**Kick-off: AC servo motor for feed axes, 900 W**

Our machine-tool customers drive feed screws and small gearboxes directly from a servo motor. They want one we build ourselves, at 20,000 a year.

**Performance**
- 900 W at 1000 rpm: 8.59 N m continuous, 21.5 N m peak, 2000 rpm maximum.
- The shaft carries 490 N radially at the middle of its usable end, and 98 N axially either way. Bearing life is 20,000 h.
- The axis need not hold a load without current.

**Fits the customer's machine**
- Flange 130 mm square with a 110 h7 pilot, 6 mm high, and four 9 mm holes on a 145 mm circle. M8 socket screws go in from the motor's side.
- Shaft end 22 h6, usable for 47 mm, ending 55 mm ahead of the mounting face. Couplings are cut for an 8 x 7 x 36 key.
- The 220 V class amplifier gives 7.5 A continuous and 22.5 A peak per phase (rms). Its pole count can be set. It reads a 5 V incremental encoder of 2500 lines that reports commutation at power-up.
- Existing cables end in size 20 MIL-DTL-5015 plugs, nine-pole for power and seventeen-pole for signals. Both must pull off upwards.

**Room and mass**
- At most 180 mm behind the mounting face, no wider than the flange, and at most 125 mm above the shaft axis with plugs off.
- At most 8.5 kg, because one fitter lifts it into place.

**Environment**
- 0 to 40 °C, coolant spray, and gearbox oil at the shaft. IP65 with plugs mated.
- Insulation and temperature rise to IEC 60034-1.

**Cost**
- Factory cost below €150, encoder included.

Processes and suppliers are open. The encoder must be replaceable without disturbing the shaft bearings.

# The design

**Torque in 180 mm**

900 W at 1000 rpm is 8.59 N m, and the peak is 2.5 times that. Width is fixed by the flange, so length is what I can spend.

Inside a 130 mm square I can fit a 122 mm stator with a 74 mm bore. A 52 mm stack then needs a shear stress in the air gap of 8.59 / (2π × 0.037² × 0.052) = 19 kPa continuous and 48 kPa at peak. That calls for strong magnets. Ferrite gives roughly a third of the flux, so it wants a stack near 156 mm. Shields, coil ends and encoder take 111.5 mm, which leaves 68.5 mm of the 180. Ferrite loses, and I pay for 240 g of N42SH neodymium.

Next is the winding. Coils that span several slots cross each other at the ends. A second bundle there adds about 8 mm per end, which leaves under 1 mm of the length limit, and it uses more copper. Coils round single teeth stand only 11.2 mm past the stack, and a needle winds them in place. I take twelve teeth and ten poles. That pair cogs 60 times a turn, every 6°, so I split the magnets into two rows staggered by 3° to cancel the main ripple.

Each tooth gets 43 turns of 1.1 mm wire, with four coils in series per phase. The resistance is 0.0172 × 4 × 6.7 / 0.95 = 0.485 Ω. Hot, at 1.43 times that, the copper loses 3 × 7.5² × 0.69 = 116 W. I estimate 41 V per phase at 1000 rpm and 8.7 N m at 7.5 A, both still to be tested. At 2000 rpm that is 142 V between lines, to which the winding's inductive drop must still be added.

The needle needs a 2.7 mm lane in every slot. Afterwards a moulded wedge shuts the slot mouth, and its fin fills the lane between the two coils.

The stator takes 104 sheets of 0.5 mm M400-50A, because its flux reverses. The rotor's iron turns with the field, so 54 sheets of 1 mm DC01 do, which helps the cost. Both come from progressive dies that interlock the sheets by half-sheared pegs. That is over three million sheets a year.

The magnets lie on a 64 mm core under glass tape, with 0.8 mm of air outside. At 2000 rpm a 12 g magnet pulls outward with 0.012 × 0.034 × 209² = 18 N, or 0.04 MPa on glue that holds several MPa even hot.

**A 4 mm wall round a hot stack**

Between a 122 mm stack and a 130 mm square only 4 mm of wall is left at mid-side. A die-cast barrel with 1.5° of draft would lose 74.5 × tan 1.5° = 2 mm of it. An extrusion has no draft, and it brings cooling grooves and screw ports with it. So the housing is 6063-T6, cut to 74.5 mm, between two A380 shields.

Aluminium grows away from steel by about 0.0014 mm per kelvin at this diameter. I give the fit 0.2 mm of shrink, so about 0.09 mm is left at 100 °C. Taken as a plain ring, the housing then presses with 70,000 × 0.09/122 × 4/61 = 3.4 MPa. At a friction of 0.15 that holds about 600 N m against 21.5. A pin only clocks the stack. At 0 °C the fit is 0.23 mm and stretches the ring at 70,000 × 0.23/122 = 132 MPa. 6063-T6 yields from 170, and the uneven wall adds stress that must be worked out before release.

The bore widens in steps towards the rear, so both registers and the stator seat are cut in one pass. The stack opens the registers when it goes in, so I bore them 0.08 mm under size.

The corners of the body are cut back for the mounting screws. The body comes within 7.1 mm of a screw's centre, so a 13 mm head clears by 0.6 mm. A standard 16 mm washer does not fit.

**Shaft and bearings**

The bearing centres are 87 mm apart and the radial load acts 41.5 mm ahead of the front one. The rear bearing sees 490 × 41.5/87 = 234 N and the front one 724 N. A sealed 6206 in front locates the shaft both ways, between shoulder and circlip inside and between shield and retainer outside. A sealed 6204 slides at the rear. A wave washer pushes it forward with 82 N/mm × 1.6 mm, about 130 N, more than the 98 N thrust, so the preload lasts if tolerances widen its gap by less than 0.4 mm.

With 228 N of thrust the 6206 carries about 0.9 kN equivalent. Rated at about 19.5 kN, it lasts (19.5/0.9)³ million turns, or 85,000 h at 2000 rpm.

The shaft is C45. At the 22 mm shoulder it bends at 490 × 23.5 / 1045 = 11 MPa. Peak torque adds 21,500 / 2090 = 10 MPa of shear. Tripled for the sharp corner, they make √(33² + 3 × 31²) = 63 MPa, and C45 endures about 250. Its seal track is to be hardened and ground for a fluororubber lip, which stands the gearbox oil.

**Getting current out upwards**

The power receptacle's solder cups reach 13 mm below its flange, and the housing wall is 4 mm thick. So it stands on a 24 mm hollow pedestal. The lower signal receptacle sits on the encoder cover, where there is depth behind the shield.

Twenty-four coil ends must be joined. By hand, at a minute each and €30 an hour, that is €12, or 8% of the budget. A four-layer ring board soldered onto pins in the insulators does it instead. Three 1.5 mm² leads rise from the board through a rubber bush in the housing wall. They lie in the pedestal as loops of 80 to 90 mm, so the receptacle can be soldered 50 mm above its seat.

The encoder is bought complete, with its own bearings. A 1:10 taper centres its hub, and a sprung mount takes up misalignment. The hub's M4 screw, tightened to 2 N m, clamps with about 2 / (0.2 × 0.004) = 2500 N. At a friction of 0.15 the taper then still holds with 2500 × (0.15 − 0.05) / (0.15 + 0.05) = 1250 N once the screw is out, and a plain pull would put that through the shaft bearings. So the hub has an M5 jacking thread, which the M4 screw passes through freely. Nine wires run from a keyed plug to the signal receptacle, all inside the cover.

**Tools and seals**

At 20,000 a year, dies pay for both shields, the cover and the pedestal. The castings mostly get 1.5° of outside draft, more on most cores, and about 0.5 mm of stock on most machined faces. Insulators and wedges are glass-filled PBT, moulded.

Three O-rings of 1.5 mm cord sit in 1.15 mm grooves, squeezed by just over a fifth. Flat gaskets seal the pedestal and both receptacles.

**Order of work**

The stator is stacked, insulated, wound, wedged, varnished and baked, then joined to the hot housing. The board goes on and the bush follows over its leads. The rotor is built up on the shaft with the front shield and enters from the front. The rear shield, earth lug, pedestal and power receptacle follow.

For phasing, direct current from U to V holds the rotor while the encoder hub is turned on its taper and clamped. Slots in the mount trim the rest. For service, four screws and two pry notches free the cover. The hub screw and the mount's two screws come out from behind, and an M5 x 20 screw in the hub then pushes against the shaft's end and jacks the encoder off, with the shaft bearings left in place.

**Against the brief**

- Continuous 8.59 N m (900 W): to be tested. The estimate of 8.7 leaves only 1%. If it falls short, the stack must grow into the 16.5 mm of length left.
- Peak 21.5 N m: to be tested; I estimate 24.
- 2000 rpm: to be tested, after the voltage under load is worked out.
- Shaft loads and 20,000 h: met for fatigue, with 85,000 h. Grease life is to be tested.
- Flange 130 mm, pilot 110 h7 x 6, 9 mm holes on 145, shaft 22 h6 x 47 ending at 55, key 8 x 7 x 36, upright size 20 receptacles with 9 and 17 pins, 5 V encoder with 2500 lines and commutation: met, all as asked. Amplifier: its 7.5 A hangs on the torque test.
- Length: met, 163.5 mm of 180. Width: met, 130 mm like the flange. Height above the axis: met, 111.8 mm of 125.
- Mass: met, 7.5 kg of 8.5.
- IP65: to be tested.
- 0 to 40 °C and IEC 60034-1: to be tested. I expect the winding near 130 °C in a 155 °C system, a rise of 90 K where 105 is allowed. PBT and FR4 grades must still be chosen to suit.
- Encoder replaceable alone: to be tested. It unscrews from behind. A 1:10 taper sticks, but the hub's jacking thread pushes it off against the shaft itself, so the bearings carry none of the force. It also needs phasing again.
- €150: not costed; that needs a priced parts list. The ring board, plain rotor steel, needle winding and extruded housing serve it.
- 20,000 a year: the dies and moulds are chosen for it.

Some weak spots stay open. There is no brake, which the brief allows. There is no temperature sensor either, so the amplifier must guard against overload, which the buyer has yet to confirm. The shrink fit would let go near 165 °C. The shields do not fit a housing without its stack. The end sheets hang on two pegs each, and tolerances can use up nearly all their 0.09 mm grip. That matters only until the stacks are fitted, but the peg tolerances must be settled before the dies are made.

design.py (build123d, millimetres) builds the pieces and their assembly, and ends with product, the parts list, where each made piece names the folder of its shop programs. Its other words: bodies: what moves as one, the first standing still; joins: how the copies of a body hold; joints: a tree, each at 0 in the pose drawn; flexible: thin and springy; cables: drawn only; order: each copy with the way it comes from, and how far; show: about six seconds of the product at work; stands: false if it is held, hung or bolted down; mounted: what a wall, door or bench holds; in_place: wound, tied or threaded where it sits; carries: the load of its use; yearly: how many are made in a year; spec: the ratings, loads, sizes and flows of such a product; drives: what moves each axis; tools: tool points with their payload. Part 1 of 2:

FILE: design.py
"""AC servo motor, 130 mm flange, 900 W at 1000 rpm, 12 teeth and 10 poles, with an optical encoder.

Pieces on the axis have Z rearward and Y up. A station is a distance behind the mounting face.
"""
from functools import cache
from math import atan2, cos, degrees, hypot, pi, radians, sin, tan

from build123d import *


# ---- Mounting face: the usual 130 mm servo flange, for four M8 bolts on a 145 circle, with a 110 h7 pilot
FRAME, FLANGE_T, FLANGE_R, FLANGE_EDGE = 130, 11.5, 14, 0.8
BOLT_CIRCLE, BOLT_HOLE = 145, 9
PILOT_D, PILOT_H = 110, 6
PILOT_RINGS = [(56, 6), (66, 5), (86, 3.5), (100, 5)]  # outer diameter and height of each ring inside the rim
FACE_CIRCLE, FACE_HOLE, FACE_HOLE_DEPTH, FACE_ANGLE = 76, 5, 7, 90
LENGTH = 163.5  # mounting face to rear end

# ---- Castings and fits
STOCK, DRAFT, CORE_DRAFT, LEAD_IN = 0.5, 1.5, 3, 0.5
SLIP, PRESS = 0.04, 0.04  # on diameter
SHRINK = 0.2  # the housing goes on at 150 C, and keeps 0.09 of this on the stack at 100 C
SPIGOT_SLIP = 0.01  # under the registers' nominal size
REGISTER_UNDER = 0.08  # both registers are bored and drawn this much under size; the shrunk-in stack opens them to a close fit on the spigots
CORD, GROOVE_W, GROOVE_DEPTH = 1.5, 2, 1.15  # O-ring grooves
GASKET_T, GASKET_GAP = 0.5, 0.4  # free and squeezed
CLEAR = {3: 3.4, 4: 4.5, 6: 6.6}
TAP_DRILL = {3: 2.5, 4: 3.3, 6: 5}
PITCH = {3: 0.5, 4: 0.7, 6: 1}

# ---- Housing
HOUSING_AT, HOUSING_L = 18, 74.5
ARM, NOTCH, ARM_R, NOTCH_R = 44, 4.5, 5, 3
FIN_FIRST, FIN_PITCH, FIN_GAP, FIN_DEPTH, FIN_R = 23.2, 5.5, 3.6, 3.2, 0.6
TIE_CIRCLE, TIE_ANGLE, TIE_TAP = 136, 34, 17
TIE_BORE, TIE_BORE_DEPTH = 12, 7
DOWEL_D, DOWEL_L, DOWEL_IN, DOWEL_DRILL, DOWEL_HOLE = 5, 10, 7, 4.8, 5.3  # the spigots centre the shields, the dowels only clock them
DOWEL_ANGLE, DOWEL_CHAMFER, PORT_D = 90 - TIE_ANGLE, 0.4, 4.7
RAW_BORE, FRONT_REGISTER_D, REAR_REGISTER_D, REGISTER_L = 120, 121, 124, 5
LEAD_SLOT_AT, LEAD_SLOT_W, LEAD_SLOT_L = 84.3, 16.5, 5.5
BUSH_L, BUSH_HEAD, BUSH_GRIP = 3.7, 0.8, 0.4
STATOR_PIN_D, STATOR_PIN_L, STATOR_PIN_TIP, STATOR_PIN_ANGLE = 4, 6, 59.4, 75  # under the pedestal
LABEL_AT, LABEL_W, LABEL_L, LABEL_T = 37, 50, 29, 0.1

# ---- Inside the shields
SPIGOT_L, FRONT_ROOM_D, REAR_ROOM_D, RIB_T, PIN_DRAFT = 4.5, 116, 119, 4, 2
FRONT_BEARING, FRONT_BEARING_AT = (30, 62, 16), 2  # 6206
REAR_BEARING, REAR_BEARING_AT = (20, 47, 14), 90  # 6204
SEAL_D, SEAL_W, SEAL_STOP_D, RELIEF_D = 47, 6, 43, 54
FRONT_HUB_D, FRONT_FLOOR, FRONT_SKIRT, FRONT_BOSS_D, FRONT_RIB_TOP = 70, 1, 4, 9, 14
LUG_POCKETS = [([(61.5, 22), (61.5, 30.3), (54, 30.3), (57.8, 22)], 5), ([(44.7, 42.3), (51.6, 42.3), (51.6, 33.8)], 8.4), ([(44.7, 42.3), (50.2, 42.3), (48.9, 37.1)], 4),  # outline and floor; screw side
               ([(61.5, -22), (61.5, -33.8), (52, -33.8), (57.8, -22)], 5), ([(44.7, -42.3), (52.4, -42.3), (52.4, -32.8)], 4)]  # dowel side
BOLT_POCKET_R, BOLT_POCKET_W, BOLT_POCKET_FLOOR = 9.3, 4, 5.5
RETAINER_T, RETAINER_EAR_R, RETAINER_NIP, RETAINER_TAP = 2, 5.5, 0.15, 9
RETAINER_CIRCLE = 72  # its ears and screw heads keep 2.5 from the coil ends
CLIP_T, CLIP_GROOVE_D, CLIP_GROOVE_W = 1.5, 28.6, 1.6  # DIN 471 for 30
WAVE_GAP, WAVE_T, WAVE_PRELOAD = 2, 0.6, 0.3  # 82 N/mm over 1.6 give 130 N, more than the rated thrust, at 1090 MPa

# ---- Rear shield, from its seat on the housing
REAR_AT = HOUSING_AT + HOUSING_L
LUG_T, RIM_T, LUG_FROM, RIM_R = 7, 9.5, 27.5, 1
DOME_D, DOME_H, DOME_WALL, RIM_WALL, WEB_T, LUG_D = 122, 15.5, 4, 2.2, 5.2, 11
REAR_HUB_D, SHAFT_WAY, REAR_BOSS_D, REAR_BOSS_END, REAR_RIB_END = 56, 20, 9, 4.5, 7
NOSE_D, NOSE_L, NOSE_RECESS_D, NOSE_RECESS = 62, 5, 48, 3.5
MOUNT_CIRCLE, MOUNT_TAP = 54, 6.5

# ---- Encoder cover, from its seat on the rear shield
COVER_AT = REAR_AT + DOME_H
COVER_L = LENGTH - COVER_AT
COVER_D, COVER_WALL, COVER_END_T, COVER_END_R = 68, 3.5, 3.5, 5
COVER_FLANGE, COVER_FLANGE_T, COVER_FLANGE_R, COVER_PITCH, COVER_TAP = 72, 4, 7, 58, 7.1
SIGNAL_AT, SIGNAL_SEAT = 129, 49.5
CHIMNEY_W, CHIMNEY_ROOM, CHIMNEY_CORNER, CHIMNEY_RELIEF = 40, (33, 31), 7, 1.5
PRY_W, PRY_DEPTH, PRY_H = 9, 3, 1.5

# ---- Pedestal and receptacles (MIL-DTL-5015 box mount, shell size 20, thread 1 1/4-18 UNEF)
PEDESTAL_AT, PEDESTAL_W, PEDESTAL_H, PEDESTAL_R = 72.5, 40, 24, 2
FOOT_W, FOOT_T, FOOT_PITCH, FOOT_TAP = 52, 2.5, (44, 25), 5.4
PAD_W, PAD_H, PAD_PROUD = 10, 2, 0.5  # at the foot of the front wall
SPRING_WASHER = (3.1, 5.9, 0.7)  # JIS B 1251 No. 2 for M3
FLUTE_R, FLUTE_X, GUSSET_W, GUSSET_H, GUSSET_TO = 5.5, 22.8, 11, 5.5, 24
PEDESTAL_ROOM, PEDESTAL_TOP_T = [(17, 6), (7.5, 17.5)], 3
SHELL_FLANGE, SHELL_FLANGE_T, SHELL_PITCH, SHELL_H = 38, 2.4, 29.4, 22
SHELL_THREAD, SHELL_LEAD, SHELL_NECK, SHELL_BORE = 31.75, 25.4 / 18, 30.2, 27
SHELL_BACK_D, SHELL_BACK_L, SHELL_WAY, SHELL_TAP = 28.6, 8, 30, 6.2  # the size 20 barrel is 1 1/8 inch
INSERT_D, INSERT_COLLAR_D, INSERT_TOP, PIN_TOP, CUP_END = 25, 26.5, 5, 18, -13
POWER_PIN_D, SIGNAL_PIN_D, POWER_PIN_CIRCLE, SIGNAL_PIN_CIRCLES = 2.4, 1.6, 16, (19, 8)
EARTH_AT, EARTH_LUG_T, EARTH_LUG_L, EARTH_WASHER_T = (11, 4), 0.8, 12, 1  # from the pedestal's centre

# ---- Stator
STACK_AT, STACK_L, SHEET_T = 30, 52, 0.5
STACK_END, SHEETS = STACK_AT + STACK_L, round(STACK_L / SHEET_T)
STATOR_D, STATOR_BORE, TEETH = 122, 74, 12
TOOTH_W, SHOE_AT, TIP_AT, SLOT_MOUTH, YOKE_AT = 9, 39.1, 38.1, 3.2, 53.2
HALF_SLOT = 180 / TEETH
LOCK_AT, LOCK_D, LOCK_H, LOCK_GRIP = 48, 2, 0.3, 0.02  # half-sheared pegs, which the die presses into the sheet before
END_GRIP, END_ROOM = 0.09, 0.5  # an end sheet grips two pegs, in a hole and a slot, and clears the others
PEG_AT, PEG_D, PEG_L, PEG_PLAY = 56.5, 2.8, 2.5, 0.2
GUIDE_W, GUIDE_FLOOR = STATOR_PIN_D + 0.15, STATOR_PIN_TIP - 0.2  # the notch clocks the stack on the housing's pin; the shrink carries the torque
LINER_T, LINER_R, LINER_CUFF = 0.25, 0.5, 2.5  # the way from coil to core over the cuff is 2.8
SADDLE_W, SADDLE_R = TOOTH_W - 0.2, 0.8
SADDLE_T = LINER_CUFF + SADDLE_R
INNER_CHEEK, POST, TAIL_PLATE = (14.4, 7.3), (14.6, 9), (12, 59)  # width and height; width and reach
POST_T, REST_W, REST_H = 3.2, 1.6, 11.8
TERMINAL_AT, TERMINAL_PITCH, TERMINAL_D, TERMINAL_L, TERMINAL_IN, TERMINAL_GRIP = 54.8, 7, 1.2, 10, 4, 0.06
# A 2.4 needle winds the coils through a lane that stays free in each slot; the copper fills 50% of the room beside the lane.
TURNS, WIRE_D, NEEDLE_LANE = 43, 1.1, 2.7
COIL_FROM, COIL_TO, COIL_CORE_W = 39.5, 52.7, TOOTH_W + 2 * LINER_T + 0.1
WEDGE_W, WEDGE_OVER, WEDGE_PLAY, WEDGE_FIN_TO = 8, 3.5, 0.08, 54.3
# Each phase's teeth from its lead to the star point; a coil is wound so that this current drives its flux outward (1) or inward (-1).
WINDING = {"U": {1: -1, 0: 1, 7: 1, 6: -1}, "V": {2: -1, 3: 1, 8: 1, 9: -1}, "W": {4: 1, 5: -1, 10: -1, 11: 1}}
BOARD_AT, BOARD_T, BOARD_D, BOARD_BORE = STACK_END + REST_H, 1.6, 116, 78
TERMINAL_HOLE, LEAD_HOLE, LEAD_PAD_Y, LEAD_PITCH = 1.6, 1.8, 54.8, 5.4
LEAD_D, LEAD_BEND, SIGNAL_D = 2, 6.2, 1

# ---- Rotor
POLES, STAGGER = 10, 3
CORE_D, CORE_BORE, POLE_RIB = 64, 36, (1.2, 0.8)
MAGNET_T, MAGNET_EDGE, MAGNET_PLAY, GLUE, BAND_T = 3.95, 1.5, 0.1, 0.05, 0.2
PACK, ROTOR_SHEET_T = 27, 1  # the rotor's iron turns with the field, so its sheets may be thicker than the stator's
PACK_L, ROTOR_MIDDLE = PACK * ROTOR_SHEET_T, STACK_AT + STACK_L / 2
ROTOR_AT, ROTOR_END = ROTOR_MIDDLE - PACK_L, ROTOR_MIDDLE + PACK_L
MAGNET_L = PACK_L - 1  # the rings bear on the packs, never on a magnet
ROTOR_LOCK_CIRCLE, ROTOR_LOCK_D, ROTOR_LOCK_H = 52, 3, 0.5
DRIVE_SLOT_W, DRIVE_SLOT_DEPTH, DRIVE_PLAY = 6, 2, 0.1
RING_D, RING_T, RING_HOLE, RING_CIRCLE, RING_EDGE, RING_PRESS = 66, 3, 4, 52, 0.4, 0.07  # the rear ring is pressed on until it meets the packs, whatever their length
RING_BORE = CORE_BORE + PRESS - RING_PRESS

# ---- Shaft: 22 h6 end with an 8 x 7 key, one size above DIN 6885's table for 22
SHAFT_D, SHAFT_OUT, SHAFT_END_L, SHAFT_EDGE = 22, 55, 47, 1
KEY_W, KEY_H, KEY_L, KEYWAY_DEPTH = 8, 7, 36, 4
KEY_ANGLE = -17
BEARING_FIT, SEAL_TRACK_D, COLLAR_D, ABUTMENT_D, NECK_D = 0.012, 29.95, 38, 26, 16
CORE_SEAT_END, REAR_SEAT_END = 89.7, 105
TAPER_AT, TAPER_L, TAPER_D, TAPER = 112, 14, 9, 0.1
END_TAP, END_DRILL, CENTRE_DEPTH = 12.5, 15, 4.3

# ---- Shaft cap
CAP_WALL, CAP_DRAFT, CAP_GRIP, CAP_END_GAP = 1, 0.6, 0.1, 0.3
CAP_KEY_REACH, BRIM_D, BRIM_SKIRT, BRIM_BEAD = 19, 41.5, 1.7, 0.3
CAP_ROOT_R, CAP_DIMPLE_D, CAP_DIMPLE, CAP_GATE_D = 0.8, 4, 0.2, 1.6
CAP_RIB_W, CAP_RIB_L, CAP_RIB_GRIP = 1, 18, 0.5

# ---- Encoder, from its seat on the rear shield
ENCODER_AT = COVER_AT + NOSE_L
ENCODER_D, ENCODER_NOSE_D, ENCODER_NOSE, ENCODER_BODY_L = 46, 34, (1.5, 9), 15
FLEXURE_T, FLEXURE_H, FLEXURE_FRAME, FLEXURE_LEG_W, FLEXURE_FOOT_TO, TRIM_ANGLE = 0.3, 7.5, (37.7, 47), 13, 30, 6
ENCODER_BEARING, ENCODER_BEARINGS_AT = (12, 21, 5), (2, 10)
HUB_FROM, HUB_TO, DISC_AT, DISC_D, DISC_T, TRACK_R = 0.5, 27, 17.5, 38, 1, 16
HUB_JACK_D = 5  # M5 thread that jacks the hub off its taper; the M4 hub screw passes through its 4.2 core
MAIN_BOARD_AT, MAIN_BOARD_T, HEADER_Y, HEADER_H, PLUG_H, PLUG_PITCH = 23, 1.6, 15, 5, 3, 1.25
PLUG_WAYS, SIGNAL_RUN, SIGNAL_SLACK = 9, 26.5, 7

AXIS_HEIGHT = FRAME / 2
MOTOR = Location(Plane(origin=(0, 0, AXIS_HEIGHT), x_dir=(-1, 0, 0), z_dir=(0, 1, 0)))
BASE = (Align.CENTER, Align.CENTER, Align.MIN)
HANGING = (Align.CENTER, Align.CENTER, Align.MAX)
CUT = Mode.SUBTRACT
FRONTWARD = Plane(origin=(0, 0, 0), x_dir=(1, 0, 0), z_dir=(0, 0, -1))


def polar(r, angle):
    return r * cos(radians(angle)), r * sin(radians(angle))


def turned(point, angle):
    return polar(hypot(*point), degrees(atan2(point[1], point[0])) + angle)


def bolt_circle(d, count, start):
    return [polar(d / 2, start + 360 * k / count) for k in range(count)]


def corners(w, h):
    return [(sx * w / 2, sy * h / 2) for sx, sy in ((1, 1), (-1, 1), (-1, -1), (1, -1))]


def lean(height, angle):
    return height * tan(radians(angle))


def level(z):
    return Plane.XY.offset(z)


def half_section(points):
    """A closed (radius, z) outline, ready to revolve about Z."""
    with BuildSketch(Plane.XZ) as section:
        with BuildLine():
            Polyline(*points, close=True)
        make_face()
    return section.sketch


def rounded(points):
    """A closed outline of (x, y, corner radius)."""
    with BuildSketch() as outline:
        with BuildLine():
            Polyline(*[p[:2] for p in points], close=True)
        make_face()
        for radius in {p[2] for p in points} - {0}:
            spots = [Vector(p[:2]) for p in points if p[2] == radius]
            fillet([v for v in outline.vertices() if any((Vector(v) - s).length < 1e-4 for s in spots)], radius)
    face = outline.sketch.face()
    return Sketch([face if face.normal_at().Z > 0 else -face])


def drilled(d, depth, tapped=0, tap_depth=0):
    """A blind hole down from z = 0 with a 140 degree point; a thread stands at its major diameter."""
    mouth = [(tapped / 2, 0), (tapped / 2, -tap_depth), (d / 2, -tap_depth)] if tapped else [(d / 2, 0)]
    with BuildPart() as hole:
        revolve(half_section([(0, 0), *mouth, (d / 2, -depth), (0, -depth - lean(d / 2, 20))]), Axis.Z)
    return hole.part


def drill_depth(size, tap_depth):
    return round(tap_depth + 2 * PITCH[size], 1)


def tapped(size, depth):
    return drilled(TAP_DRILL[size], drill_depth(size, depth), size, depth)


def dowel_hole(d, depth, drill, drilled_to):
    """A blind hole down from z = 0, with a lead-in."""
    mouth = d / 2 + DOWEL_CHAMFER
    with BuildPart() as hole:
        add(drilled(drill, drilled_to))
        revolve(half_section([(0, 0), (mouth, 0), (d / 2, -DOWEL_CHAMFER), (d / 2, -depth), (0, -depth)]), Axis.Z)
    return hole.part


TIES = bolt_circle(TIE_CIRCLE, 4, TIE_ANGLE)
PORTS = bolt_circle(TIE_CIRCLE, 4, DOWEL_ANGLE)
DOWEL = PORTS[0]
DOWEL_DEPTH, DOWEL_DRILLED = DOWEL_L - DOWEL_IN + LEAD_IN, DOWEL_IN + 1
BOLTS = bolt_circle(BOLT_CIRCLE, 4, 45)
FACE_HOLES = bolt_circle(FACE_CIRCLE, 3, FACE_ANGLE)
RETAINER_HOLES = bolt_circle(RETAINER_CIRCLE, 3, FACE_ANGLE)
MOUNT_HOLES = bolt_circle(MOUNT_CIRCLE, 2, 0)
COVER_HOLES = corners(COVER_PITCH, COVER_PITCH)
SHELL_HOLES = corners(SHELL_PITCH, SHELL_PITCH)
FOOT_HOLES = corners(*FOOT_PITCH)
TOOTH_ANGLES = [HALF_SLOT * (2 * k + 1) for k in range(TEETH)]
SLOT_ANGLES = [HALF_SLOT * 2 * k for k in range(TEETH)]
FRONT_SPIGOT_D, REAR_SPIGOT_D = FRONT_REGISTER_D - SPIGOT_SLIP, REAR_REGISTER_D - SPIGOT_SLIP


def body_outline(grooved=False, inset=0):
    """The cross of housing and shields, as (x, y, corner radius). The top has room for label and pedestal."""
    half, arm, notch, points = FRAME / 2 - inset, ARM - inset, NOTCH + inset * (2 - 2 ** 0.5), []
    for side in (0, 90, 180, 270):
        offsets = [FIN_FIRST + k * FIN_PITCH for k in range(side == 90, 3)] if grooved else []
        quarter = [(half, -arm, ARM_R - inset)]
        for at in sorted(offsets + [-at for at in offsets]):
            low, high, floor = at - FIN_GAP / 2, at + FIN_GAP / 2, half - FIN_DEPTH
            quarter += [(half, low, FIN_R), (floor, low, FIN_R), (floor, high, FIN_R), (half, high, FIN_R)]
        quarter += [(half, arm, ARM_R - inset), (arm + notch, arm, NOTCH_R + inset), (arm, arm + notch, NOTCH_R + inset)]
        points += [(*turned(p[:2], side), p[2]) for p in quarter]
    return points


def spigot_profile(d, root, length):
    """A spigot with its O-ring groove and lead-in, from the root to the tip; length is signed."""
    r, way, middle = d / 2, 1 if length > 0 else -1, root + length / 2
    near, far, tip = middle - way * GROOVE_W / 2, middle + way * GROOVE_W / 2, root + length
    return [(r, root), (r, near), (r - GROOVE_DEPTH, near), (r - GROOVE_DEPTH, far), (r, far), (r, tip - way * LEAD_IN), (r - LEAD_IN, tip)]


# ---------------------------------------------------------------- Front shield
FRONT_TIP = HOUSING_AT + SPIGOT_L
FRONT_BEARING_END = FRONT_BEARING_AT + FRONT_BEARING[2]
FRONT_HUB_END = FRONT_BEARING_END - RETAINER_NIP
FRONT_BORE = FRONT_BEARING[1] + 0.01
SEAL_END = SEAL_W - PILOT_H


@cache
def front_shield_casting():
    with BuildPart() as casting:
        with BuildSketch(level(FLANGE_T)):
            RectangleRounded(FRAME, FRAME, FLANGE_R)
        extrude(amount=-FLANGE_T - STOCK, taper=DRAFT)
        chamfer(casting.edges().group_by(Axis.Z)[0], FLANGE_EDGE + STOCK)
        extrude(level(FLANGE_T) * rounded(body_outline()), amount=HOUSING_AT + STOCK - FLANGE_T, dir=(0, 0, 1), taper=DRAFT)

        # pilot with its stepped face, and the spigot
        face, heights = [(0, -PILOT_H)], [h for _, h in PILOT_RINGS] + [PILOT_H]
        for (d, height), beyond in zip(PILOT_RINGS, heights[1:]):
            slope = lean(abs(height - beyond), 10) / 2
            face += [(d / 2 - slope, -height), (d / 2 + slope, -beyond)]
        pilot, spigot = PILOT_D / 2 + STOCK, FRONT_REGISTER_D / 2 + STOCK
        revolve(half_section([*face, (pilot - 0.1, -PILOT_H), (pilot + 0.1, 0), (pilot + 0.1, 1), (spigot + 0.1, HOUSING_AT), (spigot - 0.1, FRONT_TIP + STOCK), (0, FRONT_TIP + STOCK)]), Axis.Z)

        # room for the coil ends round the bearing hub
        top, hub, wall, step = FRONT_TIP + STOCK, FRONT_HUB_D / 2, FRONT_ROOM_D / 2, PILOT_D / 2 - 5
        hub_end, corner = FRONT_BEARING_END + STOCK, 1
        room = [(0, top, 0), (0, hub_end, 0), (hub, hub_end, 0), (hub + lean(hub_end - FRONT_FLOOR, CORE_DRAFT), FRONT_FLOOR, corner), (step, FRONT_FLOOR, corner),
                (step + FRONT_SKIRT - FRONT_FLOOR, FRONT_SKIRT, corner), (wall - lean(top - FRONT_SKIRT, DRAFT), FRONT_SKIRT, corner), (wall, top, 0)]
        revolve(Plane.XZ * rounded(room), Axis.Z, mode=CUT)
        with BuildSketch(level(hub_end)):
            with PolarLocations(FACE_CIRCLE / 2 - 2.5, 3, FACE_ANGLE):
                SlotCenterToCenter(5, FRONT_BOSS_D)
        extrude(amount=-hub_end, taper=-CORE_DRAFT)
        with BuildSketch(level(FRONT_RIB_TOP)):
            with PolarLocations((hub + wall) / 2, 6, FACE_ANGLE + 30):
                Rectangle(wall - hub + 1, RIB_T)
        extrude(amount=-FRONT_RIB_TOP, taper=-CORE_DRAFT)

        # cored bores and holes
        seal, stop, bore = SEAL_D / 2 - STOCK, SEAL_STOP_D / 2 - STOCK, FRONT_BEARING[1] / 2 - STOCK
        revolve(half_section([(0, -PILOT_H), (seal + 0.15, -PILOT_H), (seal - 0.15, SEAL_END - STOCK), (stop, SEAL_END - STOCK), (stop - 0.1, FRONT_BEARING_AT + STOCK),
                              (bore - 0.3, FRONT_BEARING_AT + STOCK), (bore + 0.25, hub_end), (0, hub_end)]), Axis.Z, mode=CUT)
        for holes, d, depth in ((BOLTS, BOLT_HOLE, FLANGE_T), (TIES, TIE_BORE, TIE_BORE_DEPTH - STOCK)):
            with BuildSketch(level(-STOCK)):
                with Locations(*holes):
                    Circle(d / 2 - 0.25)
            extrude(amount=depth + STOCK, taper=PIN_DRAFT, mode=CUT)
        with BuildSketch(level(-PILOT_RINGS[2][1])):
            with Locations(*FACE_HOLES):
                Circle(FACE_HOLE / 2 - 0.25)
        extrude(amount=FACE_HOLE_DEPTH - STOCK, taper=CORE_DRAFT, mode=CUT)
        for holes, d, floor in ((TIES, CLEAR[6], TIE_BORE_DEPTH - 2 * STOCK), (PORTS, DOWEL_HOLE, FRONT_SKIRT), (RETAINER_HOLES, TAP_DRILL[4] + 0.2, HOUSING_AT / 2)):
            with BuildSketch(level(hub_end)):
                with Locations(*holes):
                    Circle(d / 2 - 0.25)
            extrude(amount=floor - hub_end, taper=PIN_DRAFT, mode=CUT)

        # pockets from behind even out the lugs and the flange's corners
        for outline, floor in LUG_POCKETS:
            with BuildSketch(level(hub_end)):
                with PolarLocations(0, 4):
                    add(rounded([(x, y, 0.8) for x, y in outline]))
            extrude(amount=floor - hub_end, taper=PIN_DRAFT, mode=CUT)
        with BuildSketch(level(FLANGE_T)):
            with PolarLocations(BOLT_CIRCLE / 2, 4, 45):
                SlotArc(Edge.make_circle(BOLT_POCKET_R, start_angle=-66, end_angle=66), BOLT_POCKET_W)
        extrude(amount=BOLT_POCKET_FLOOR - FLANGE_T, taper=CORE_DRAFT, mode=CUT)
    return casting.part


def make_front_shield():
    with BuildPart() as shield:
        add(front_shield_casting())
        pilot, seal, bore = PILOT_D / 2 - 0.01, SEAL_D / 2, FRONT_BORE / 2
        revolve(half_section([(pilot - LEAD_IN, -PILOT_H), (pilot, LEAD_IN - PILOT_H), (pilot, 0), (FRAME, 0), (FRAME, -PILOT_H)]), Axis.Z, mode=CUT)
        revolve(half_section([*spigot_profile(FRONT_SPIGOT_D, HOUSING_AT, SPIGOT_L), (FRONT_ROOM_D / 2 - 1, FRONT_TIP), (FRONT_ROOM_D / 2 - 1, FRAME), (FRAME, FRAME), (FRAME, HOUSING_AT)]), Axis.Z, mode=CUT)
        reach = FACE_CIRCLE / 2 + FRONT_BOSS_D
        revolve(half_section([(0, -PILOT_H), (seal + LEAD_IN, -PILOT_H), (seal, LEAD_IN - PILOT_H), (seal, SEAL_END), (SEAL_STOP_D / 2, SEAL_END), (SEAL_STOP_D / 2, FRONT_BEARING_AT - STOCK),
                              (RELIEF_D / 2 - STOCK, FRONT_BEARING_AT - STOCK), (RELIEF_D / 2, FRONT_BEARING_AT), (bore, FRONT_BEARING_AT), (bore, FRONT_HUB_END - LEAD_IN), (bore + LEAD_IN, FRONT_HUB_END),
                              (reach, FRONT_HUB_END), (reach, FRONT_TIP), (0, FRONT_TIP)]), Axis.Z, mode=CUT)
        with Locations(*BOLTS):
            Cylinder(BOLT_HOLE / 2, FLANGE_T, align=BASE, mode=CUT)
        with Locations(*TIES):
            Cylinder(TIE_BORE / 2, TIE_BORE_DEPTH, align=BASE, mode=CUT)
            Cylinder(CLEAR[6] / 2, HOUSING_AT, align=BASE, mode=CUT)
        with Locations(*[Location((x, y, -PILOT_RINGS[2][1]), (180, 0, 0)) for x, y in FACE_HOLES]):
            add(drilled(FACE_HOLE, FACE_HOLE_DEPTH), mode=CUT)
        with Locations(*[(x, y, FRONT_HUB_END) for x, y in RETAINER_HOLES]):
            add(tapped(4, RETAINER_TAP), mode=CUT)  # blind, for the bearing retainer
        with Locations((*DOWEL, HOUSING_AT)):
            add(dowel_hole(DOWEL_HOLE, DOWEL_DEPTH, DOWEL_HOLE, DOWEL_DEPTH), mode=CUT)
    return shield.part


# ---------------------------------------------------------------- Housing
def housing_bore():
    """The bore from the front end to the rear end. It only widens, so both registers and the stator's seat are one cut from the rear."""
    front, register = (FRONT_REGISTER_D - REGISTER_UNDER) / 2, (REAR_REGISTER_D - REGISTER_UNDER) / 2
    seat, shoulder = STATOR_D / 2, STACK_AT - HOUSING_AT
    rear = HOUSING_L - REGISTER_L
    return [(front + LEAD_IN, 0), (front, 2 * LEAD_IN), (front, shoulder), (seat, shoulder), (seat, rear - LEAD_IN),
            (seat + LEAD_IN, rear), (register, rear), (register, HOUSING_L - LEAD_IN), (register + LEAD_IN, HOUSING_L)]


def housing_top(x, station):
    """A place on the top face, in the housing's own coordinates, with Z out of that face."""
    return Location((-x, FRAME / 2, station - HOUSING_AT), (-90, 0, 0))


def stator_pin_plane(station):
    """Z runs outward along the stator's pin, from its tip."""
    return Plane(origin=(*polar(STATOR_PIN_TIP, STATOR_PIN_ANGLE), station), x_dir=(0, 0, 1), z_dir=(*polar(1, STATOR_PIN_ANGLE), 0))


@cache
def housing_section():
    """The extrusion, with its raw bore, four screw ports and three ports that even out the wall; the dowel's corner is solid."""
    with BuildSketch() as section:
        add(rounded(body_outline(grooved=True)))
        Circle(RAW_BORE / 2, mode=CUT)
        with Locations(*TIES):
            Circle(TAP_DRILL[6] / 2, mode=CUT)
        with Locations(*PORTS[1:]):
            Circle(PORT_D / 2, mode=CUT)
    return section.sketch


def make_housing():
    with BuildPart() as housing:
        extrude(housing_section(), amount=HOUSING_L, dir=(0, 0, 1))
        revolve(half_section([(0, 0), *housing_bore(), (0, HOUSING_L)]), Axis.Z, mode=CUT)
        for z, align in ((0, BASE), (HOUSING_L, HANGING)):
            with Locations(*[(x, y, z) for x, y in TIES]):
                Cylinder(6 / 2, TIE_TAP, align=align, mode=CUT)
            with Locations(Location((*DOWEL, z), (180 * (z == 0), 0, 0))):
                add(dowel_hole(DOWEL_D - 0.02, DOWEL_IN, DOWEL_DRILL, DOWEL_DRILLED), mode=CUT)
        with BuildSketch(Plane(housing_top(0, LEAD_SLOT_AT))):
            SlotOverall(LEAD_SLOT_W, LEAD_SLOT_L)
        extrude(amount=-10, mode=CUT)
        with Locations(*[housing_top(x, PEDESTAL_AT + y) for x, y in FOOT_HOLES]):
            add(tapped(3, FOOT_TAP), mode=CUT)
        with Locations(housing_top(EARTH_AT[0], PEDESTAL_AT + EARTH_AT[1])):
            Cylinder(4 / 2, 10, align=HANGING, mode=CUT)
        with Locations(stator_pin_plane(PEDESTAL_AT - HOUSING_AT)):
            Cylinder(STATOR_PIN_D / 2 - 0.01, 10, align=BASE, mode=CUT)
    return housing.part


def make_lead_bush():
    """Lines the slot through the whole wall, and holds the phase leads between stack and spigot; z = 0 lies on the housing."""
    with BuildPart() as bush:
        with BuildSketch():
            SlotOverall(LEAD_SLOT_W + 2 * BUSH_HEAD, LEAD_SLOT_L + 2 * BUSH_HEAD)
        extrude(amount=BUSH_HEAD)
        with BuildSketch():
            SlotOverall(LEAD_SLOT_W + BUSH_GRIP, LEAD_SLOT_L + BUSH_GRIP)
        extrude(amount=-BUSH_L)
        chamfer(bush.edges().group_by(Axis.Z)[0], LEAD_IN)
        with GridLocations(LEAD_PITCH, 0, 3, 1):
            Hole(LEAD_D / 2)
    return bush.part


# ---------------------------------------------------------------- Rear shield
REAR_HUB_FROM = REAR_BEARING_AT - REAR_AT
REAR_POCKET_END = REAR_HUB_FROM + REAR_BEARING[2] + WAVE_GAP
REAR_BORE = REAR_BEARING[1] + 0.02
NOSE_END = DOME_H + NOSE_L


@cache
def rear_shield_casting():
    with BuildPart() as casting:
        extrude(level(-STOCK) * rounded(body_outline()), amount=RIM_T + STOCK, dir=(0, 0, 1), taper=DRAFT)
        fillet(casting.faces().sort_by(Axis.Z)[-1].edges(), RIM_R)
        with BuildSketch(level(LUG_T)):
            with PolarLocations(0, 4):
                with Locations((ARM + 1, LUG_FROM)):
                    Rectangle(30, 22, align=(Align.MIN, Align.MIN))
        extrude(amount=RIM_T - LUG_T, taper=-10, mode=CUT)
        extrude(level(RIM_T) * rounded(body_outline(inset=RIM_WALL)), amount=RIM_T - WEB_T, dir=(0, 0, -1), taper=CORE_DRAFT, mode=CUT)
        with BuildSketch(level(LUG_T)):
            with Locations(*TIES):
                Circle(LUG_D / 2)
        extrude(amount=-LUG_T / 2, taper=-1)

        # spigot, dome and the nose that centres the cover
        spigot, dome, nose, tip = REAR_REGISTER_D / 2 + STOCK, DOME_D / 2, NOSE_D / 2 + STOCK, -SPIGOT_L - STOCK
        recess, recess_floor = NOSE_RECESS_D / 2, NOSE_END - NOSE_RECESS
        revolve(Plane.XZ * rounded([(0, tip, 0), (spigot - 0.1, tip, 0), (spigot + 0.1, 0, 0), (dome + lean(DOME_H, DRAFT), 1, 0), (dome, DOME_H + STOCK, 2),
                                    (nose + 0.1, DOME_H + STOCK, 0), (nose - 0.1, NOSE_END + STOCK, 0), (recess, NOSE_END + STOCK, 0), (recess - 1, recess_floor, 1), (0, recess_floor, 0)]), Axis.Z)

        # room for the star board and the leads round the bearing hub
        floor, hub, wall, hub_from = DOME_H - DOME_WALL, REAR_HUB_D / 2, REAR_ROOM_D / 2, REAR_HUB_FROM - STOCK
        revolve(Plane.XZ * rounded([(0, tip, 0), (wall, tip, 0), (wall - lean(floor - tip, CORE_DRAFT), floor, 1.5),
                                    (hub + lean(floor - hub_from, CORE_DRAFT), floor, 1.5), (hub, hub_from, 0), (0, hub_from, 0)]), Axis.Z, mode=CUT)
        with BuildSketch(level(REAR_BOSS_END)):
            with Locations(*COVER_HOLES):
                Circle(REAR_BOSS_D / 2)
        extrude(amount=floor + 1 - REAR_BOSS_END, taper=-CORE_DRAFT)
        with BuildSketch(level(REAR_RIB_END)):
            with PolarLocations((hub + wall) / 2, 4, 45):
                Rectangle(wall - hub + 1, RIB_T)
        extrude(amount=floor + 1 - REAR_RIB_END, taper=-CORE_DRAFT)

        # cored bore and holes
        bore, way, pocket = REAR_BEARING[1] / 2 - STOCK, SHAFT_WAY / 2 - STOCK, REAR_POCKET_END - STOCK
        revolve(half_section([(0, hub_from), (bore + 0.25, hub_from), (bore - 0.3, pocket), (way + 0.1, pocket), (way - 0.2, NOSE_END), (0, NOSE_END)]), Axis.Z, mode=CUT)
        with BuildSketch(level(LUG_T)):
            with Locations(*TIES):
                Circle(CLEAR[6] / 2 - 0.25)
        extrude(amount=-LUG_T - STOCK, taper=CORE_DRAFT, mode=CUT)
        with BuildSketch(level(DOME_H + STOCK)):
            with Locations(*COVER_HOLES):
                Circle(TAP_DRILL[4] / 2 - 0.15)
        extrude(amount=-COVER_TAP, taper=CORE_DRAFT, mode=CUT)
    return casting.part


def make_rear_shield():
    with BuildPart() as shield:
        add(rear_shield_casting())
        bore, wall, hub = REAR_BORE / 2, REAR_ROOM_D / 2 - 1, REAR_HUB_D / 2 + 1
        revolve(half_section([*spigot_profile(REAR_SPIGOT_D, 0, -SPIGOT_L), (wall, -SPIGOT_L), (wall, -FRAME), (FRAME, -FRAME), (FRAME, 0)]), Axis.Z, mode=CUT)
        revolve(half_section([(0, -SPIGOT_L), (hub, -SPIGOT_L), (hub, REAR_HUB_FROM), (bore + LEAD_IN, REAR_HUB_FROM), (bore, REAR_HUB_FROM + LEAD_IN), (bore, REAR_POCKET_END),
                              (SHAFT_WAY / 2, REAR_POCKET_END), (SHAFT_WAY / 2, NOSE_END), (0, NOSE_END)]), Axis.Z, mode=CUT)
        revolve(half_section([*spigot_profile(NOSE_D - SLIP, DOME_H, NOSE_L), (0, NOSE_END), (0, FRAME), (FRAME, FRAME), (FRAME, DOME_H)]), Axis.Z, mode=CUT)
        with Locations(*TIES):
            Cylinder(CLEAR[6] / 2, LUG_T, align=BASE, mode=CUT)
        with Locations(*[(x, y, DOME_H) for x, y in COVER_HOLES]):
            add(tapped(4, COVER_TAP), mode=CUT)
        with Locations(*[(x, y, NOSE_END) for x, y in MOUNT_HOLES]):
            add(tapped(3, MOUNT_TAP), mode=CUT)
        with Locations(Location((*DOWEL, 0), (180, 0, 0))):
            add(dowel_hole(DOWEL_HOLE, DOWEL_DEPTH, DOWEL_HOLE, DOWEL_DEPTH), mode=CUT)
    return shield.part


# ---------------------------------------------------------------- Encoder cover
SIGNAL_Z = SIGNAL_AT - COVER_AT
SEAT_PLANE = Plane(origin=(0, SIGNAL_SEAT, SIGNAL_Z), x_dir=(1, 0, 0), z_dir=(0, 1, 0))
COVER_REGISTER_L = NOSE_L + LEAD_IN


def cover_room():
    """What the main core forms."""
    r, end = COVER_D / 2 - COVER_WALL, COVER_L - COVER_END_T
    with BuildPart() as room:
        revolve(Plane.XZ * rounded([(0, -STOCK, 0), (r + 0.1, -STOCK, 0), (r + 0.1 - lean(end, DRAFT), end, COVER_END_R - COVER_END_T), (0, end, 0)]), Axis.Z)
    return room.part


def chimney_room():
    """What the slide forms under the encoder receptacle."""
    (w, l), cut = CHIMNEY_ROOM, CHIMNEY_CORNER
    quarter = [(w / 2, l / 2 - cut), (w / 2 - cut, l / 2)]
    with BuildPart() as room:
        extrude(SEAT_PLANE.offset(2) * rounded(octagon(quarter, 2)), amount=SIGNAL_SEAT - 18, dir=(0, -1, 0), taper=2)
    return room.part


def chimney_relief():
    """Thins the chimney's front wall above the flange."""
    with BuildPart() as relief:
        with BuildSketch(level(-STOCK)):
            with Locations((0, COVER_FLANGE / 2 - 2)):
                Rectangle(CHIMNEY_W + 4, SIGNAL_SEAT / 2, align=(Align.CENTER, Align.MIN))
        extrude(amount=CHIMNEY_RELIEF + STOCK, taper=20)
    return relief.part


def pry_notches():
    """Two opposite notches in the seat face take screwdrivers, which lift the cover off its O-ring."""
    with BuildPart() as notches:
        with BuildSketch(level(-STOCK)):
            with GridLocations(COVER_FLANGE, 0, 2, 1):
                RectangleRounded(2 * PRY_DEPTH, PRY_W, 1)
        extrude(amount=PRY_H + STOCK, taper=CORE_DRAFT)
    return notches.part


def octagon(quarter, radius):
    half = quarter + [(-x, y) for x, y in reversed(quarter)]
    return [(x, y, radius) for x, y in half + [(-x, -y) for x, y in half]]


@cache
def encoder_cover_casting():
    with BuildPart() as casting:
        with BuildSketch(level(-STOCK)):
            RectangleRounded(COVER_FLANGE, COVER_FLANGE, COVER_FLANGE_R)
        extrude(amount=COVER_FLANGE_T + STOCK, taper=DRAFT)
        r = COVER_D / 2
        revolve(Plane.XZ * rounded([(0, 0, 0), (r, 0, 0), (r - lean(COVER_L, DRAFT), COVER_L, COVER_END_R), (0, COVER_L, 0)]), Axis.Z)
        top, half = SIGNAL_SEAT + 1, CHIMNEY_W / 2
        extrude(level(-STOCK) * rounded([(-half, 0, 0), (half, 0, 0), (half, top, 1), (-half, top, 1)]), amount=SIGNAL_Z + SHELL_FLANGE / 2 + 1, dir=(0, 0, 1), taper=1)
        add(cover_room(), mode=CUT)
        add(chimney_relief(), mode=CUT)
        add(pry_notches(), mode=CUT)
        add(chimney_room(), mode=CUT)
    return casting.part


def make_encoder_cover():
    with BuildPart() as cover:
        add(encoder_cover_casting())
        r = NOSE_D / 2
        revolve(half_section([(0, -1), (FRAME, -1), (FRAME, 0), (r + LEAD_IN, 0), (r, LEAD_IN), (r, COVER_REGISTER_L), (0, COVER_REGISTER_L)]), Axis.Z, mode=CUT)
        with Locations(*COVER_HOLES):
            Cylinder(CLEAR[4] / 2, COVER_FLANGE_T, align=BASE, mode=CUT)
        with Locations(SEAT_PLANE):
            Box(FRAME, FRAME, 2, align=BASE, mode=CUT)
            with Locations(*SHELL_HOLES):
                add(tapped(3, SHELL_TAP), mode=CUT)
    return cover.part


# ---------------------------------------------------------------- Pedestal: Z up, from the middle of its foot
@cache
def pedestal_casting():
    with BuildPart() as casting:
        with BuildSketch(level(-STOCK)):
            RectangleRounded(PEDESTAL_W, PEDESTAL_W, PEDESTAL_R)
        extrude(amount=PEDESTAL_H + 2 * STOCK, taper=DRAFT)
        with BuildSketch(level(FOOT_T)):
            with Locations(*corners(2 * FLUTE_X, FOOT_PITCH[1])):
                Circle(FLUTE_R - 0.2)
        extrude(amount=PEDESTAL_H, taper=-1, mode=CUT)
        with BuildSketch(level(-STOCK)):
            RectangleRounded(FOOT_W, PEDESTAL_W, PEDESTAL_R)
        extrude(amount=FOOT_T + STOCK, taper=DRAFT)
        with BuildSketch(level(FOOT_T)):
            Rectangle(2 * GUSSET_TO, GUSSET_W)
        with BuildSketch(level(FOOT_T + GUSSET_H)):
            Rectangle(PEDESTAL_W - 1, GUSSET_W - 0.5)
        loft(ruled=True)
        with BuildSketch(level(-STOCK)):
            with Locations((0, -PEDESTAL_W / 2 - PAD_PROUD)):
                RectangleRounded(PAD_W, 4 * PAD_PROUD, PAD_PROUD, align=(Align.CENTER, Align.MIN))
        extrude(amount=PAD_H + STOCK, taper=CORE_DRAFT)
        extrude(level(-STOCK) * rounded(octagon(PEDESTAL_ROOM, 2)), amount=PEDESTAL_H - PEDESTAL_TOP_T + STOCK, dir=(0, 0, 1), taper=PIN_DRAFT, mode=CUT)
        fillet(casting.edges().filter_by_position(Axis.Z, PEDESTAL_H - PEDESTAL_TOP_T - 0.01, PEDESTAL_H - PEDESTAL_TOP_T + 0.01), 0.8)
        with BuildSketch(level(PEDESTAL_H - PEDESTAL_TOP_T)):
            Circle(SHELL_WAY / 2 - STOCK)
        extrude(amount=PEDESTAL_TOP_T + STOCK, taper=-CORE_DRAFT, mode=CUT)
    return casting.part


def make_pedestal():
    with BuildPart() as pedestal:
        add(pedestal_casting())
        split(bisect_by=level(0), keep=Keep.TOP)
        split(bisect_by=level(PEDESTAL_H), keep=Keep.BOTTOM)
        Cylinder(SHELL_WAY / 2, PEDESTAL_H, align=BASE, mode=CUT)
        with Locations(*FOOT_HOLES):
            Cylinder(CLEAR[3] / 2, FOOT_T, align=BASE, mode=CUT)
        with Locations(*[(x, y, PEDESTAL_H) for x, y in SHELL_HOLES]):
            add(tapped(3, SHELL_TAP), mode=CUT)
    return pedestal.part


def pedestal_gasket_outline():
    """Open notches pass the four screws."""
    x, y, notch = FOOT_W / 2 - 0.3, PEDESTAL_W / 2 - 0.3, CLEAR[3] / 2
    side = [(x, -y, PEDESTAL_R)]
    for at in (-FOOT_PITCH[1] / 2, FOOT_PITCH[1] / 2):
        floor = FOOT_PITCH[0] / 2 - notch
        side += [(x, at - notch, 0.5), (floor, at - notch, 1.5), (floor, at + notch, 1.5), (x, at + notch, 0.5)]
    side += [(x, y, PEDESTAL_R)]
    return side + [(-px, -py, r) for px, py, r in side]


def pedestal_gasket_window():
    return octagon([(x - 0.5, y - 1) for x, y in PEDESTAL_ROOM], 2)


def make_pedestal_gasket():
    with BuildPart() as gasket:
        with BuildSketch():
            add(rounded(pedestal_gasket_outline()))
            add(rounded(pedestal_gasket_window()), mode=CUT)
        extrude(amount=GASKET_T)
    return gasket.part


def label_outline():
    return [(x, y, 1.5) for x, y in corners(LABEL_W, LABEL_L)]


def make_label():
    with BuildPart() as label:
        extrude(rounded(label_outline()), amount=LABEL_T, dir=(0, 0, 1))
    return label.part


# ---------------------------------------------------------------- Stator
def slot_side():
    """One side of the slot that lies along X: mouth, tooth tip, shoe, yoke corner and the slot's far point."""
    tip = (TIP_AT, SLOT_MOUTH / 2)
    shoe, yoke = (turned((u, -TOOTH_W / 2), HALF_SLOT) for u in (SHOE_AT, YOKE_AT))
    return [(STATOR_BORE / 2 - 1, SLOT_MOUTH / 2), tip, shoe, yoke, (YOKE_AT / cos(radians(HALF_SLOT)), 0)]


def slot_outline():
    side = [(*p, r) for p, r in zip(slot_side(), (0, 0, *3 * [LINER_R + LINER_T]))]
    return [(x, -y, r) for x, y, r in side[:-1]] + side[::-1]


def notch_outline():
    """The notch for the housing's pin, open to the rim."""
    rim = STATOR_D / 2 + 0.5
    return [(*turned((x, y * GUIDE_W / 2), STATOR_PIN_ANGLE), r) for x, y, r in ((GUIDE_FLOOR, -1, 0.3), (rim, -1, 0), (rim, 1, 0), (GUIDE_FLOOR, 1, 0.3))]


LOCKS = bolt_circle(2 * LOCK_AT, TEETH, HALF_SLOT)


def end_openings(locks, d):
    """An end sheet's holes as (centre, diameter), and its slot as (end centres, width). The first hole is tight; the slot lies across from it and points at it."""
    tight, clear = d + LOCK_GRIP - END_GRIP, d + END_ROOM
    first, far = locks[0], locks[len(locks) // 2]
    half = (Vector(far) - Vector(first)).normalized() * (clear - tight) / 2
    ends = [tuple(Vector(far) + half * side)[:2] for side in (-1, 1)]
    return [(at, tight if at == first else clear) for at in locks if at != far], (ends, tight)


def end_sketch(locks, d):
    holes, ((start, end), width) = end_openings(locks, d)
    with BuildSketch() as openings:
        for at, size in holes:
            with Locations(at):
                Circle(size / 2)
        SlotCenterPoint((Vector(start) + Vector(end)) / 2, end, width)
    return openings.sketch

def make_stator_lamination(end=False):
    """Each sheet's pegs are pressed into the next one's pits; the stack's end sheet has holes and a slot in their place."""
    with BuildPart() as lamination:
        with BuildSketch():
            Circle((STATOR_D + SHRINK) / 2)
            Circle(STATOR_BORE / 2, mode=CUT)
            with PolarLocations(0, TEETH):
                add(rounded(slot_outline()), mode=CUT)
            with PolarLocations(PEG_AT, TEETH, HALF_SLOT):
                Circle((PEG_D + PEG_PLAY) / 2, mode=CUT)
            add(rounded(notch_outline()), mode=CUT)
        extrude(amount=SHEET_T)
        if end:
            extrude(end_sketch(LOCKS, LOCK_D), amount=SHEET_T, dir=(0, 0, 1), mode=CUT)
        else:
            with Locations(*LOCKS):
                Cylinder(LOCK_D / 2, LOCK_H, align=BASE, mode=CUT)
            with Locations(*[(x, y, SHEET_T) for x, y in LOCKS]):
                Cylinder((LOCK_D + LOCK_GRIP) / 2, LOCK_H, align=BASE)
    return lamination.part


def make_stator_end_lamination():
    return make_stator_lamination(end=True)


def liner_path():
    """The slot liner's outer face, from tooth tip to tooth tip."""
    side = slot_side()[1:]
    return [(x, -y) for x, y in side[:-1]] + side[::-1]


def make_slot_liner():
    path = [Vector(p) for p in liner_path()]
    normals = [Vector(0, 0, 1).cross(b - a).normalized() for a, b in zip(path, path[1:])]
    mitres = [normals[0], *[(a + b) / (1 + a.dot(b)) for a, b in zip(normals, normals[1:])], normals[-1]]
    bent = [0, 1, 1, 1, 1, 1, 0]
    outer = [(p.X, p.Y, k * (LINER_R + LINER_T)) for p, k in zip(path, bent)]
    inner = [(p.X + m.X * LINER_T, p.Y + m.Y * LINER_T, k * LINER_R) for p, m, k in zip(path, mitres, bent)]
    with BuildPart() as liner:
        extrude(rounded(outer + inner[::-1]), amount=STACK_L + 2 * LINER_CUFF, dir=(0, 0, 1))
    return liner.part


def wedge_side():
    """One side of the wedge in the slot along X: its head between liner and coil, then its fin in the needle's lane."""
    _, (tip_x, tip_y), (shoe_x, shoe_y), _, _ = slot_side()
    slope, edge, fin = (shoe_x - tip_x) / (shoe_y - tip_y), WEDGE_W / 2, NEEDLE_LANE / 2 - WEDGE_PLAY
    on_liner = [(tip_x + slope * (y - tip_y) + LINER_T * hypot(1, slope) + WEDGE_PLAY / 2, y) for y in (tip_y - 0.2, edge)]
    under_coil = [((COIL_FROM - WEDGE_PLAY) / cos(radians(HALF_SLOT)) - lean(y, HALF_SLOT), y) for y in (edge, fin)]
    return [*on_liner, *under_coil, (WEDGE_FIN_TO, fin - lean(WEDGE_FIN_TO - COIL_FROM, 0.6))]


def make_slot_wedge():
    """Slides in after winding: its head shuts the slot's mouth and its fin parts the two coils. z = 0 is the middle of the stack."""
    side = [(*p, r) for p, r in zip(wedge_side(), (0, 0, 0, 0, 0.5))]
    head, fin = STACK_L / 2 + WEDGE_OVER, STACK_L / 2 + LINER_CUFF
    bottom, parting = side[0][0], side[1][0]
    with BuildPart() as wedge:
        extrude(rounded([(x, -y, r) for x, y, r in side] + side[::-1]), amount=head, dir=(0, 0, 1), both=True)
        ends = [(bottom - 1, head - 0.5, 0), (parting, head, 0), (WEDGE_FIN_TO + 1, fin, 0)]  # they slope, for lead-in and draft
        extrude(Plane.XZ * rounded([(x, -z, r) for x, z, r in ends] + ends[::-1]), amount=WEDGE_W, both=True, mode=Mode.INTERSECT)
    return wedge.part


TERMINAL_SPOTS = [(TERMINAL_AT, side * TERMINAL_PITCH / 2) for side in (-1, 1)]
KEY_SPOT = (TERMINAL_AT, 0)


def make_tooth_insulator():
    """Lies on the end of the tooth that points along X, with Z away from the stack. Its post takes the terminals and carries the star board."""
    inner, outer, wing = SHOE_AT - 0.05, YOKE_AT + 0.1, INNER_CHEEK[0] / 2
    (shoe_u, shoe_y), (tip_u, tip_y) = (SHOE_AT, TOOTH_W / 2), turned((TIP_AT, -SLOT_MOUTH / 2), HALF_SLOT)
    bore = STATOR_BORE / 2 + 0.2
    with BuildPart() as insulator:
        saddle = [(-SADDLE_W / 2, 0, 0), (SADDLE_W / 2, 0, 0), (SADDLE_W / 2, SADDLE_T, SADDLE_R), (-SADDLE_W / 2, SADDLE_T, SADDLE_R)]
        extrude(Plane.YZ.offset(inner - 1) * rounded(saddle), amount=outer - inner + 2, dir=(1, 0, 0))

        # the inner cheek follows the shoe, behind the liner's cuff
        wing_u = inner + (tip_u - shoe_u) * (wing - shoe_y) / (tip_y - shoe_y)
        cheek = [(inner, shoe_y, 0), (wing_u, wing, 0), ((bore ** 2 - wing ** 2) ** 0.5, wing, 0), (bore, wing / 3, 0)]
        extrude(rounded(cheek + [(u, -y, r) for u, y, r in cheek[::-1]]), amount=INNER_CHEEK[1], dir=(0, 0, 1), taper=0.6)

        with BuildSketch():
            with Locations((outer + POST_T / 2, 0)):
                RectangleRounded(POST_T, POST[0], 0.5)
        extrude(amount=REST_H, taper=0.6)
        with BuildSketch(level(POST[1])):
            with Locations((outer + POST_T / 2, 0)):
                Rectangle(2 * POST_T, POST[0] - 2 * REST_W)
        extrude(amount=REST_H, taper=-1, mode=CUT)
        with BuildSketch():
            with Locations((outer + 0.5, 0)):
                RectangleRounded(TAIL_PLATE[1] - outer - 0.5, TAIL_PLATE[0], 1, align=(Align.MIN, Align.CENTER))
        extrude(amount=SADDLE_T, taper=1)
        with Locations(*[(u, y, POST[1]) for u, y in (*TERMINAL_SPOTS, KEY_SPOT)]):
            Cylinder((TERMINAL_D - TERMINAL_GRIP) / 2, TERMINAL_IN, align=HANGING, mode=CUT)
        with Locations((PEG_AT, 0)):
            Cylinder(PEG_D / 2, PEG_L, align=HANGING)
        chamfer(insulator.edges().group_by(Axis.Z)[0], 0.3)
    return insulator.part


def make_terminal():
    """Pointed at both ends, so that it finds its hole in the post and in the board."""
    r, tip = TERMINAL_D / 2, TERMINAL_D / 2
    with BuildPart() as terminal:
        revolve(half_section([(0, 0), (r / 3, 0), (r, tip), (r, TERMINAL_L - tip), (r / 3, TERMINAL_L), (0, TERMINAL_L)]), Axis.Z)
    return terminal.part


def make_coil():
    """Wound round the tooth that points along X, with each end wrapped twice round a terminal; z = 0 is the middle of the stack."""
    core_l, wrap = STACK_L + 2 * SADDLE_T, STACK_L / 2 + POST[1] + 0.1
    with BuildPart() as coil:
        for u in (COIL_FROM, COIL_TO):
            build = lean(u, HALF_SLOT) - NEEDLE_LANE / 2 / cos(radians(HALF_SLOT)) - COIL_CORE_W / 2
            with BuildSketch(Plane.YZ.offset(u)):
                RectangleRounded(COIL_CORE_W + 2 * build, core_l + 2 * build, SADDLE_R + build)
        loft(ruled=True)
        with BuildSketch(Plane.YZ):
            RectangleRounded(COIL_CORE_W, core_l, SADDLE_R)
        extrude(amount=FRAME, mode=CUT)
        with Locations(*[(u, y, wrap) for u, y in TERMINAL_SPOTS]):
            Cylinder(TERMINAL_D / 2 + WIRE_D, 2 * WIRE_D, align=BASE)
            Box(TERMINAL_AT - COIL_TO + WIRE_D, WIRE_D, WIRE_D, align=(Align.MAX, Align.CENTER, Align.MIN))
            Cylinder(TERMINAL_D / 2 + 0.02, 2 * WIRE_D, align=BASE, mode=CUT)
    return coil.part


TERMINALS = [[turned(at, angle) for at in TERMINAL_SPOTS] for angle in TOOTH_ANGLES]
KEY_PIN = turned(KEY_SPOT, STATOR_PIN_ANGLE)  # an idle pin on the notched tooth lets the board on one way only
PIN_SPOTS = [*[at for pair in TERMINALS for at in pair], KEY_PIN]
LEAD_PADS = {"U": (LEAD_PITCH, LEAD_PAD_Y), "V": (0, LEAD_PAD_Y), "W": (-LEAD_PITCH, LEAD_PAD_Y)}


def make_star_board():
    with BuildPart() as board:
        with BuildSketch():
            Circle(BOARD_D / 2)
            Circle(BOARD_BORE / 2, mode=CUT)
            with Locations(*PIN_SPOTS):
                Circle(TERMINAL_HOLE / 2, mode=CUT)
            with Locations(*LEAD_PADS.values()):
                Circle(LEAD_HOLE / 2, mode=CUT)
        extrude(amount=BOARD_T)
    return board.part


# ---------------------------------------------------------------- Rotor
def shaft_profile():
    """The shaft's outline from the drive end to the encoder end, as (radius, station)."""
    end, track, seat, collar = SHAFT_D / 2 - 0.003, SEAL_TRACK_D / 2, (FRONT_BEARING[0] + BEARING_FIT) / 2, COLLAR_D / 2
    core, abutment, rear, neck = (CORE_BORE + PRESS) / 2, ABUTMENT_D / 2, (REAR_BEARING[0] + BEARING_FIT) / 2, NECK_D / 2
    shoulder, groove, ring, c = SHAFT_END_L - SHAFT_OUT, FRONT_BEARING_AT - CLIP_GROOVE_W, ROTOR_AT - RING_T, LEAD_IN
    return [(end - SHAFT_EDGE, -SHAFT_OUT), (end, SHAFT_EDGE - SHAFT_OUT), (end, shoulder), (track - c, shoulder), (track, shoulder + 1), (track, groove),
            (CLIP_GROOVE_D / 2, groove), (CLIP_GROOVE_D / 2, FRONT_BEARING_AT), (seat, FRONT_BEARING_AT), (seat, FRONT_BEARING_END), (collar, FRONT_BEARING_END),
            (collar, ring), (core, ring), (core, CORE_SEAT_END - c), (core - c, CORE_SEAT_END), (abutment, CORE_SEAT_END), (abutment, REAR_BEARING_AT), (rear, REAR_BEARING_AT),
            (rear, REAR_SEAT_END - 1), (rear - c, REAR_SEAT_END), (neck, REAR_SEAT_END), (neck, TAPER_AT - c), (neck - c, TAPER_AT), (TAPER_D / 2, TAPER_AT),
            (taper_radius(TAPER_AT + TAPER_L - 0.3), TAPER_AT + TAPER_L - 0.3), (taper_radius(TAPER_AT + TAPER_L) - 0.3, TAPER_AT + TAPER_L)]


def taper_radius(station):
    return (TAPER_D - TAPER * (station - TAPER_AT)) / 2


KEYWAY_W = KEY_W - 0.02  # P9
KEYWAY_END = KEY_L - SHAFT_OUT
DRIVE_SLOT_FROM = ROTOR_AT - DRIVE_SLOT_W / 2 - 1


def make_shaft():
    with BuildPart() as shaft:
        revolve(half_section([(0, -SHAFT_OUT), *shaft_profile(), (0, TAPER_AT + TAPER_L)]), Axis.Z)
        with BuildSketch(Plane.YZ.offset(SHAFT_D / 2 - KEYWAY_DEPTH)):
            with Locations((0, -SHAFT_OUT)):
                SlotOverall(2 * KEY_L, KEYWAY_W, rotation=90)
        extrude(amount=KEY_H, mode=CUT)
        with BuildSketch(Plane.YZ.offset(CORE_BORE / 2 - DRIVE_SLOT_DEPTH)):
            with Locations((0, CORE_SEAT_END)):
                SlotOverall(2 * (CORE_SEAT_END - DRIVE_SLOT_FROM), DRIVE_SLOT_W, rotation=90)
        extrude(amount=KEY_H, mode=CUT)
        with Locations((0, 0, TAPER_AT + TAPER_L)):
            add(drilled(TAP_DRILL[4], END_DRILL, 4, END_TAP), mode=CUT)
        with Locations((0, 0, -SHAFT_OUT), Location((0, 0, TAPER_AT + TAPER_L), (180, 0, 0))):
            Cone(lean(CENTRE_DEPTH, 30), 0, CENTRE_DEPTH, align=BASE, mode=CUT)  # centres for grinding
    return shaft.part


ROTOR_LOCKS = bolt_circle(ROTOR_LOCK_CIRCLE, POLES // 2, STAGGER / 2)


def make_rotor_lamination(end=False):
    """Interlocked like the stator's. The drive tab lies half the stagger off a pole, so the rear pack is the front pack turned over."""
    with BuildPart() as lamination:
        with BuildSketch():
            Circle(CORE_D / 2)
            with PolarLocations(CORE_D / 2, POLES, (STAGGER + 360 / POLES) / 2):
                Rectangle(2 * POLE_RIB[1], POLE_RIB[0])
            Circle(CORE_BORE / 2, mode=CUT)
            with Locations((CORE_BORE / 2, 0)):
                Rectangle(2 * (DRIVE_SLOT_DEPTH - 2 * DRIVE_PLAY), DRIVE_SLOT_W - DRIVE_PLAY)
        extrude(amount=ROTOR_SHEET_T)
        if end:
            extrude(end_sketch(ROTOR_LOCKS, ROTOR_LOCK_D), amount=ROTOR_SHEET_T, dir=(0, 0, 1), mode=CUT)
        else:
            with Locations(*ROTOR_LOCKS):
                Cylinder(ROTOR_LOCK_D / 2, ROTOR_LOCK_H, align=BASE, mode=CUT)
            with Locations(*[(x, y, ROTOR_SHEET_T) for x, y in ROTOR_LOCKS]):
                Cylinder((ROTOR_LOCK_D + LOCK_GRIP) / 2, ROTOR_LOCK_H, align=BASE)
    return lamination.part


def make_rotor_end_lamination():
    return make_rotor_lamination(end=True)
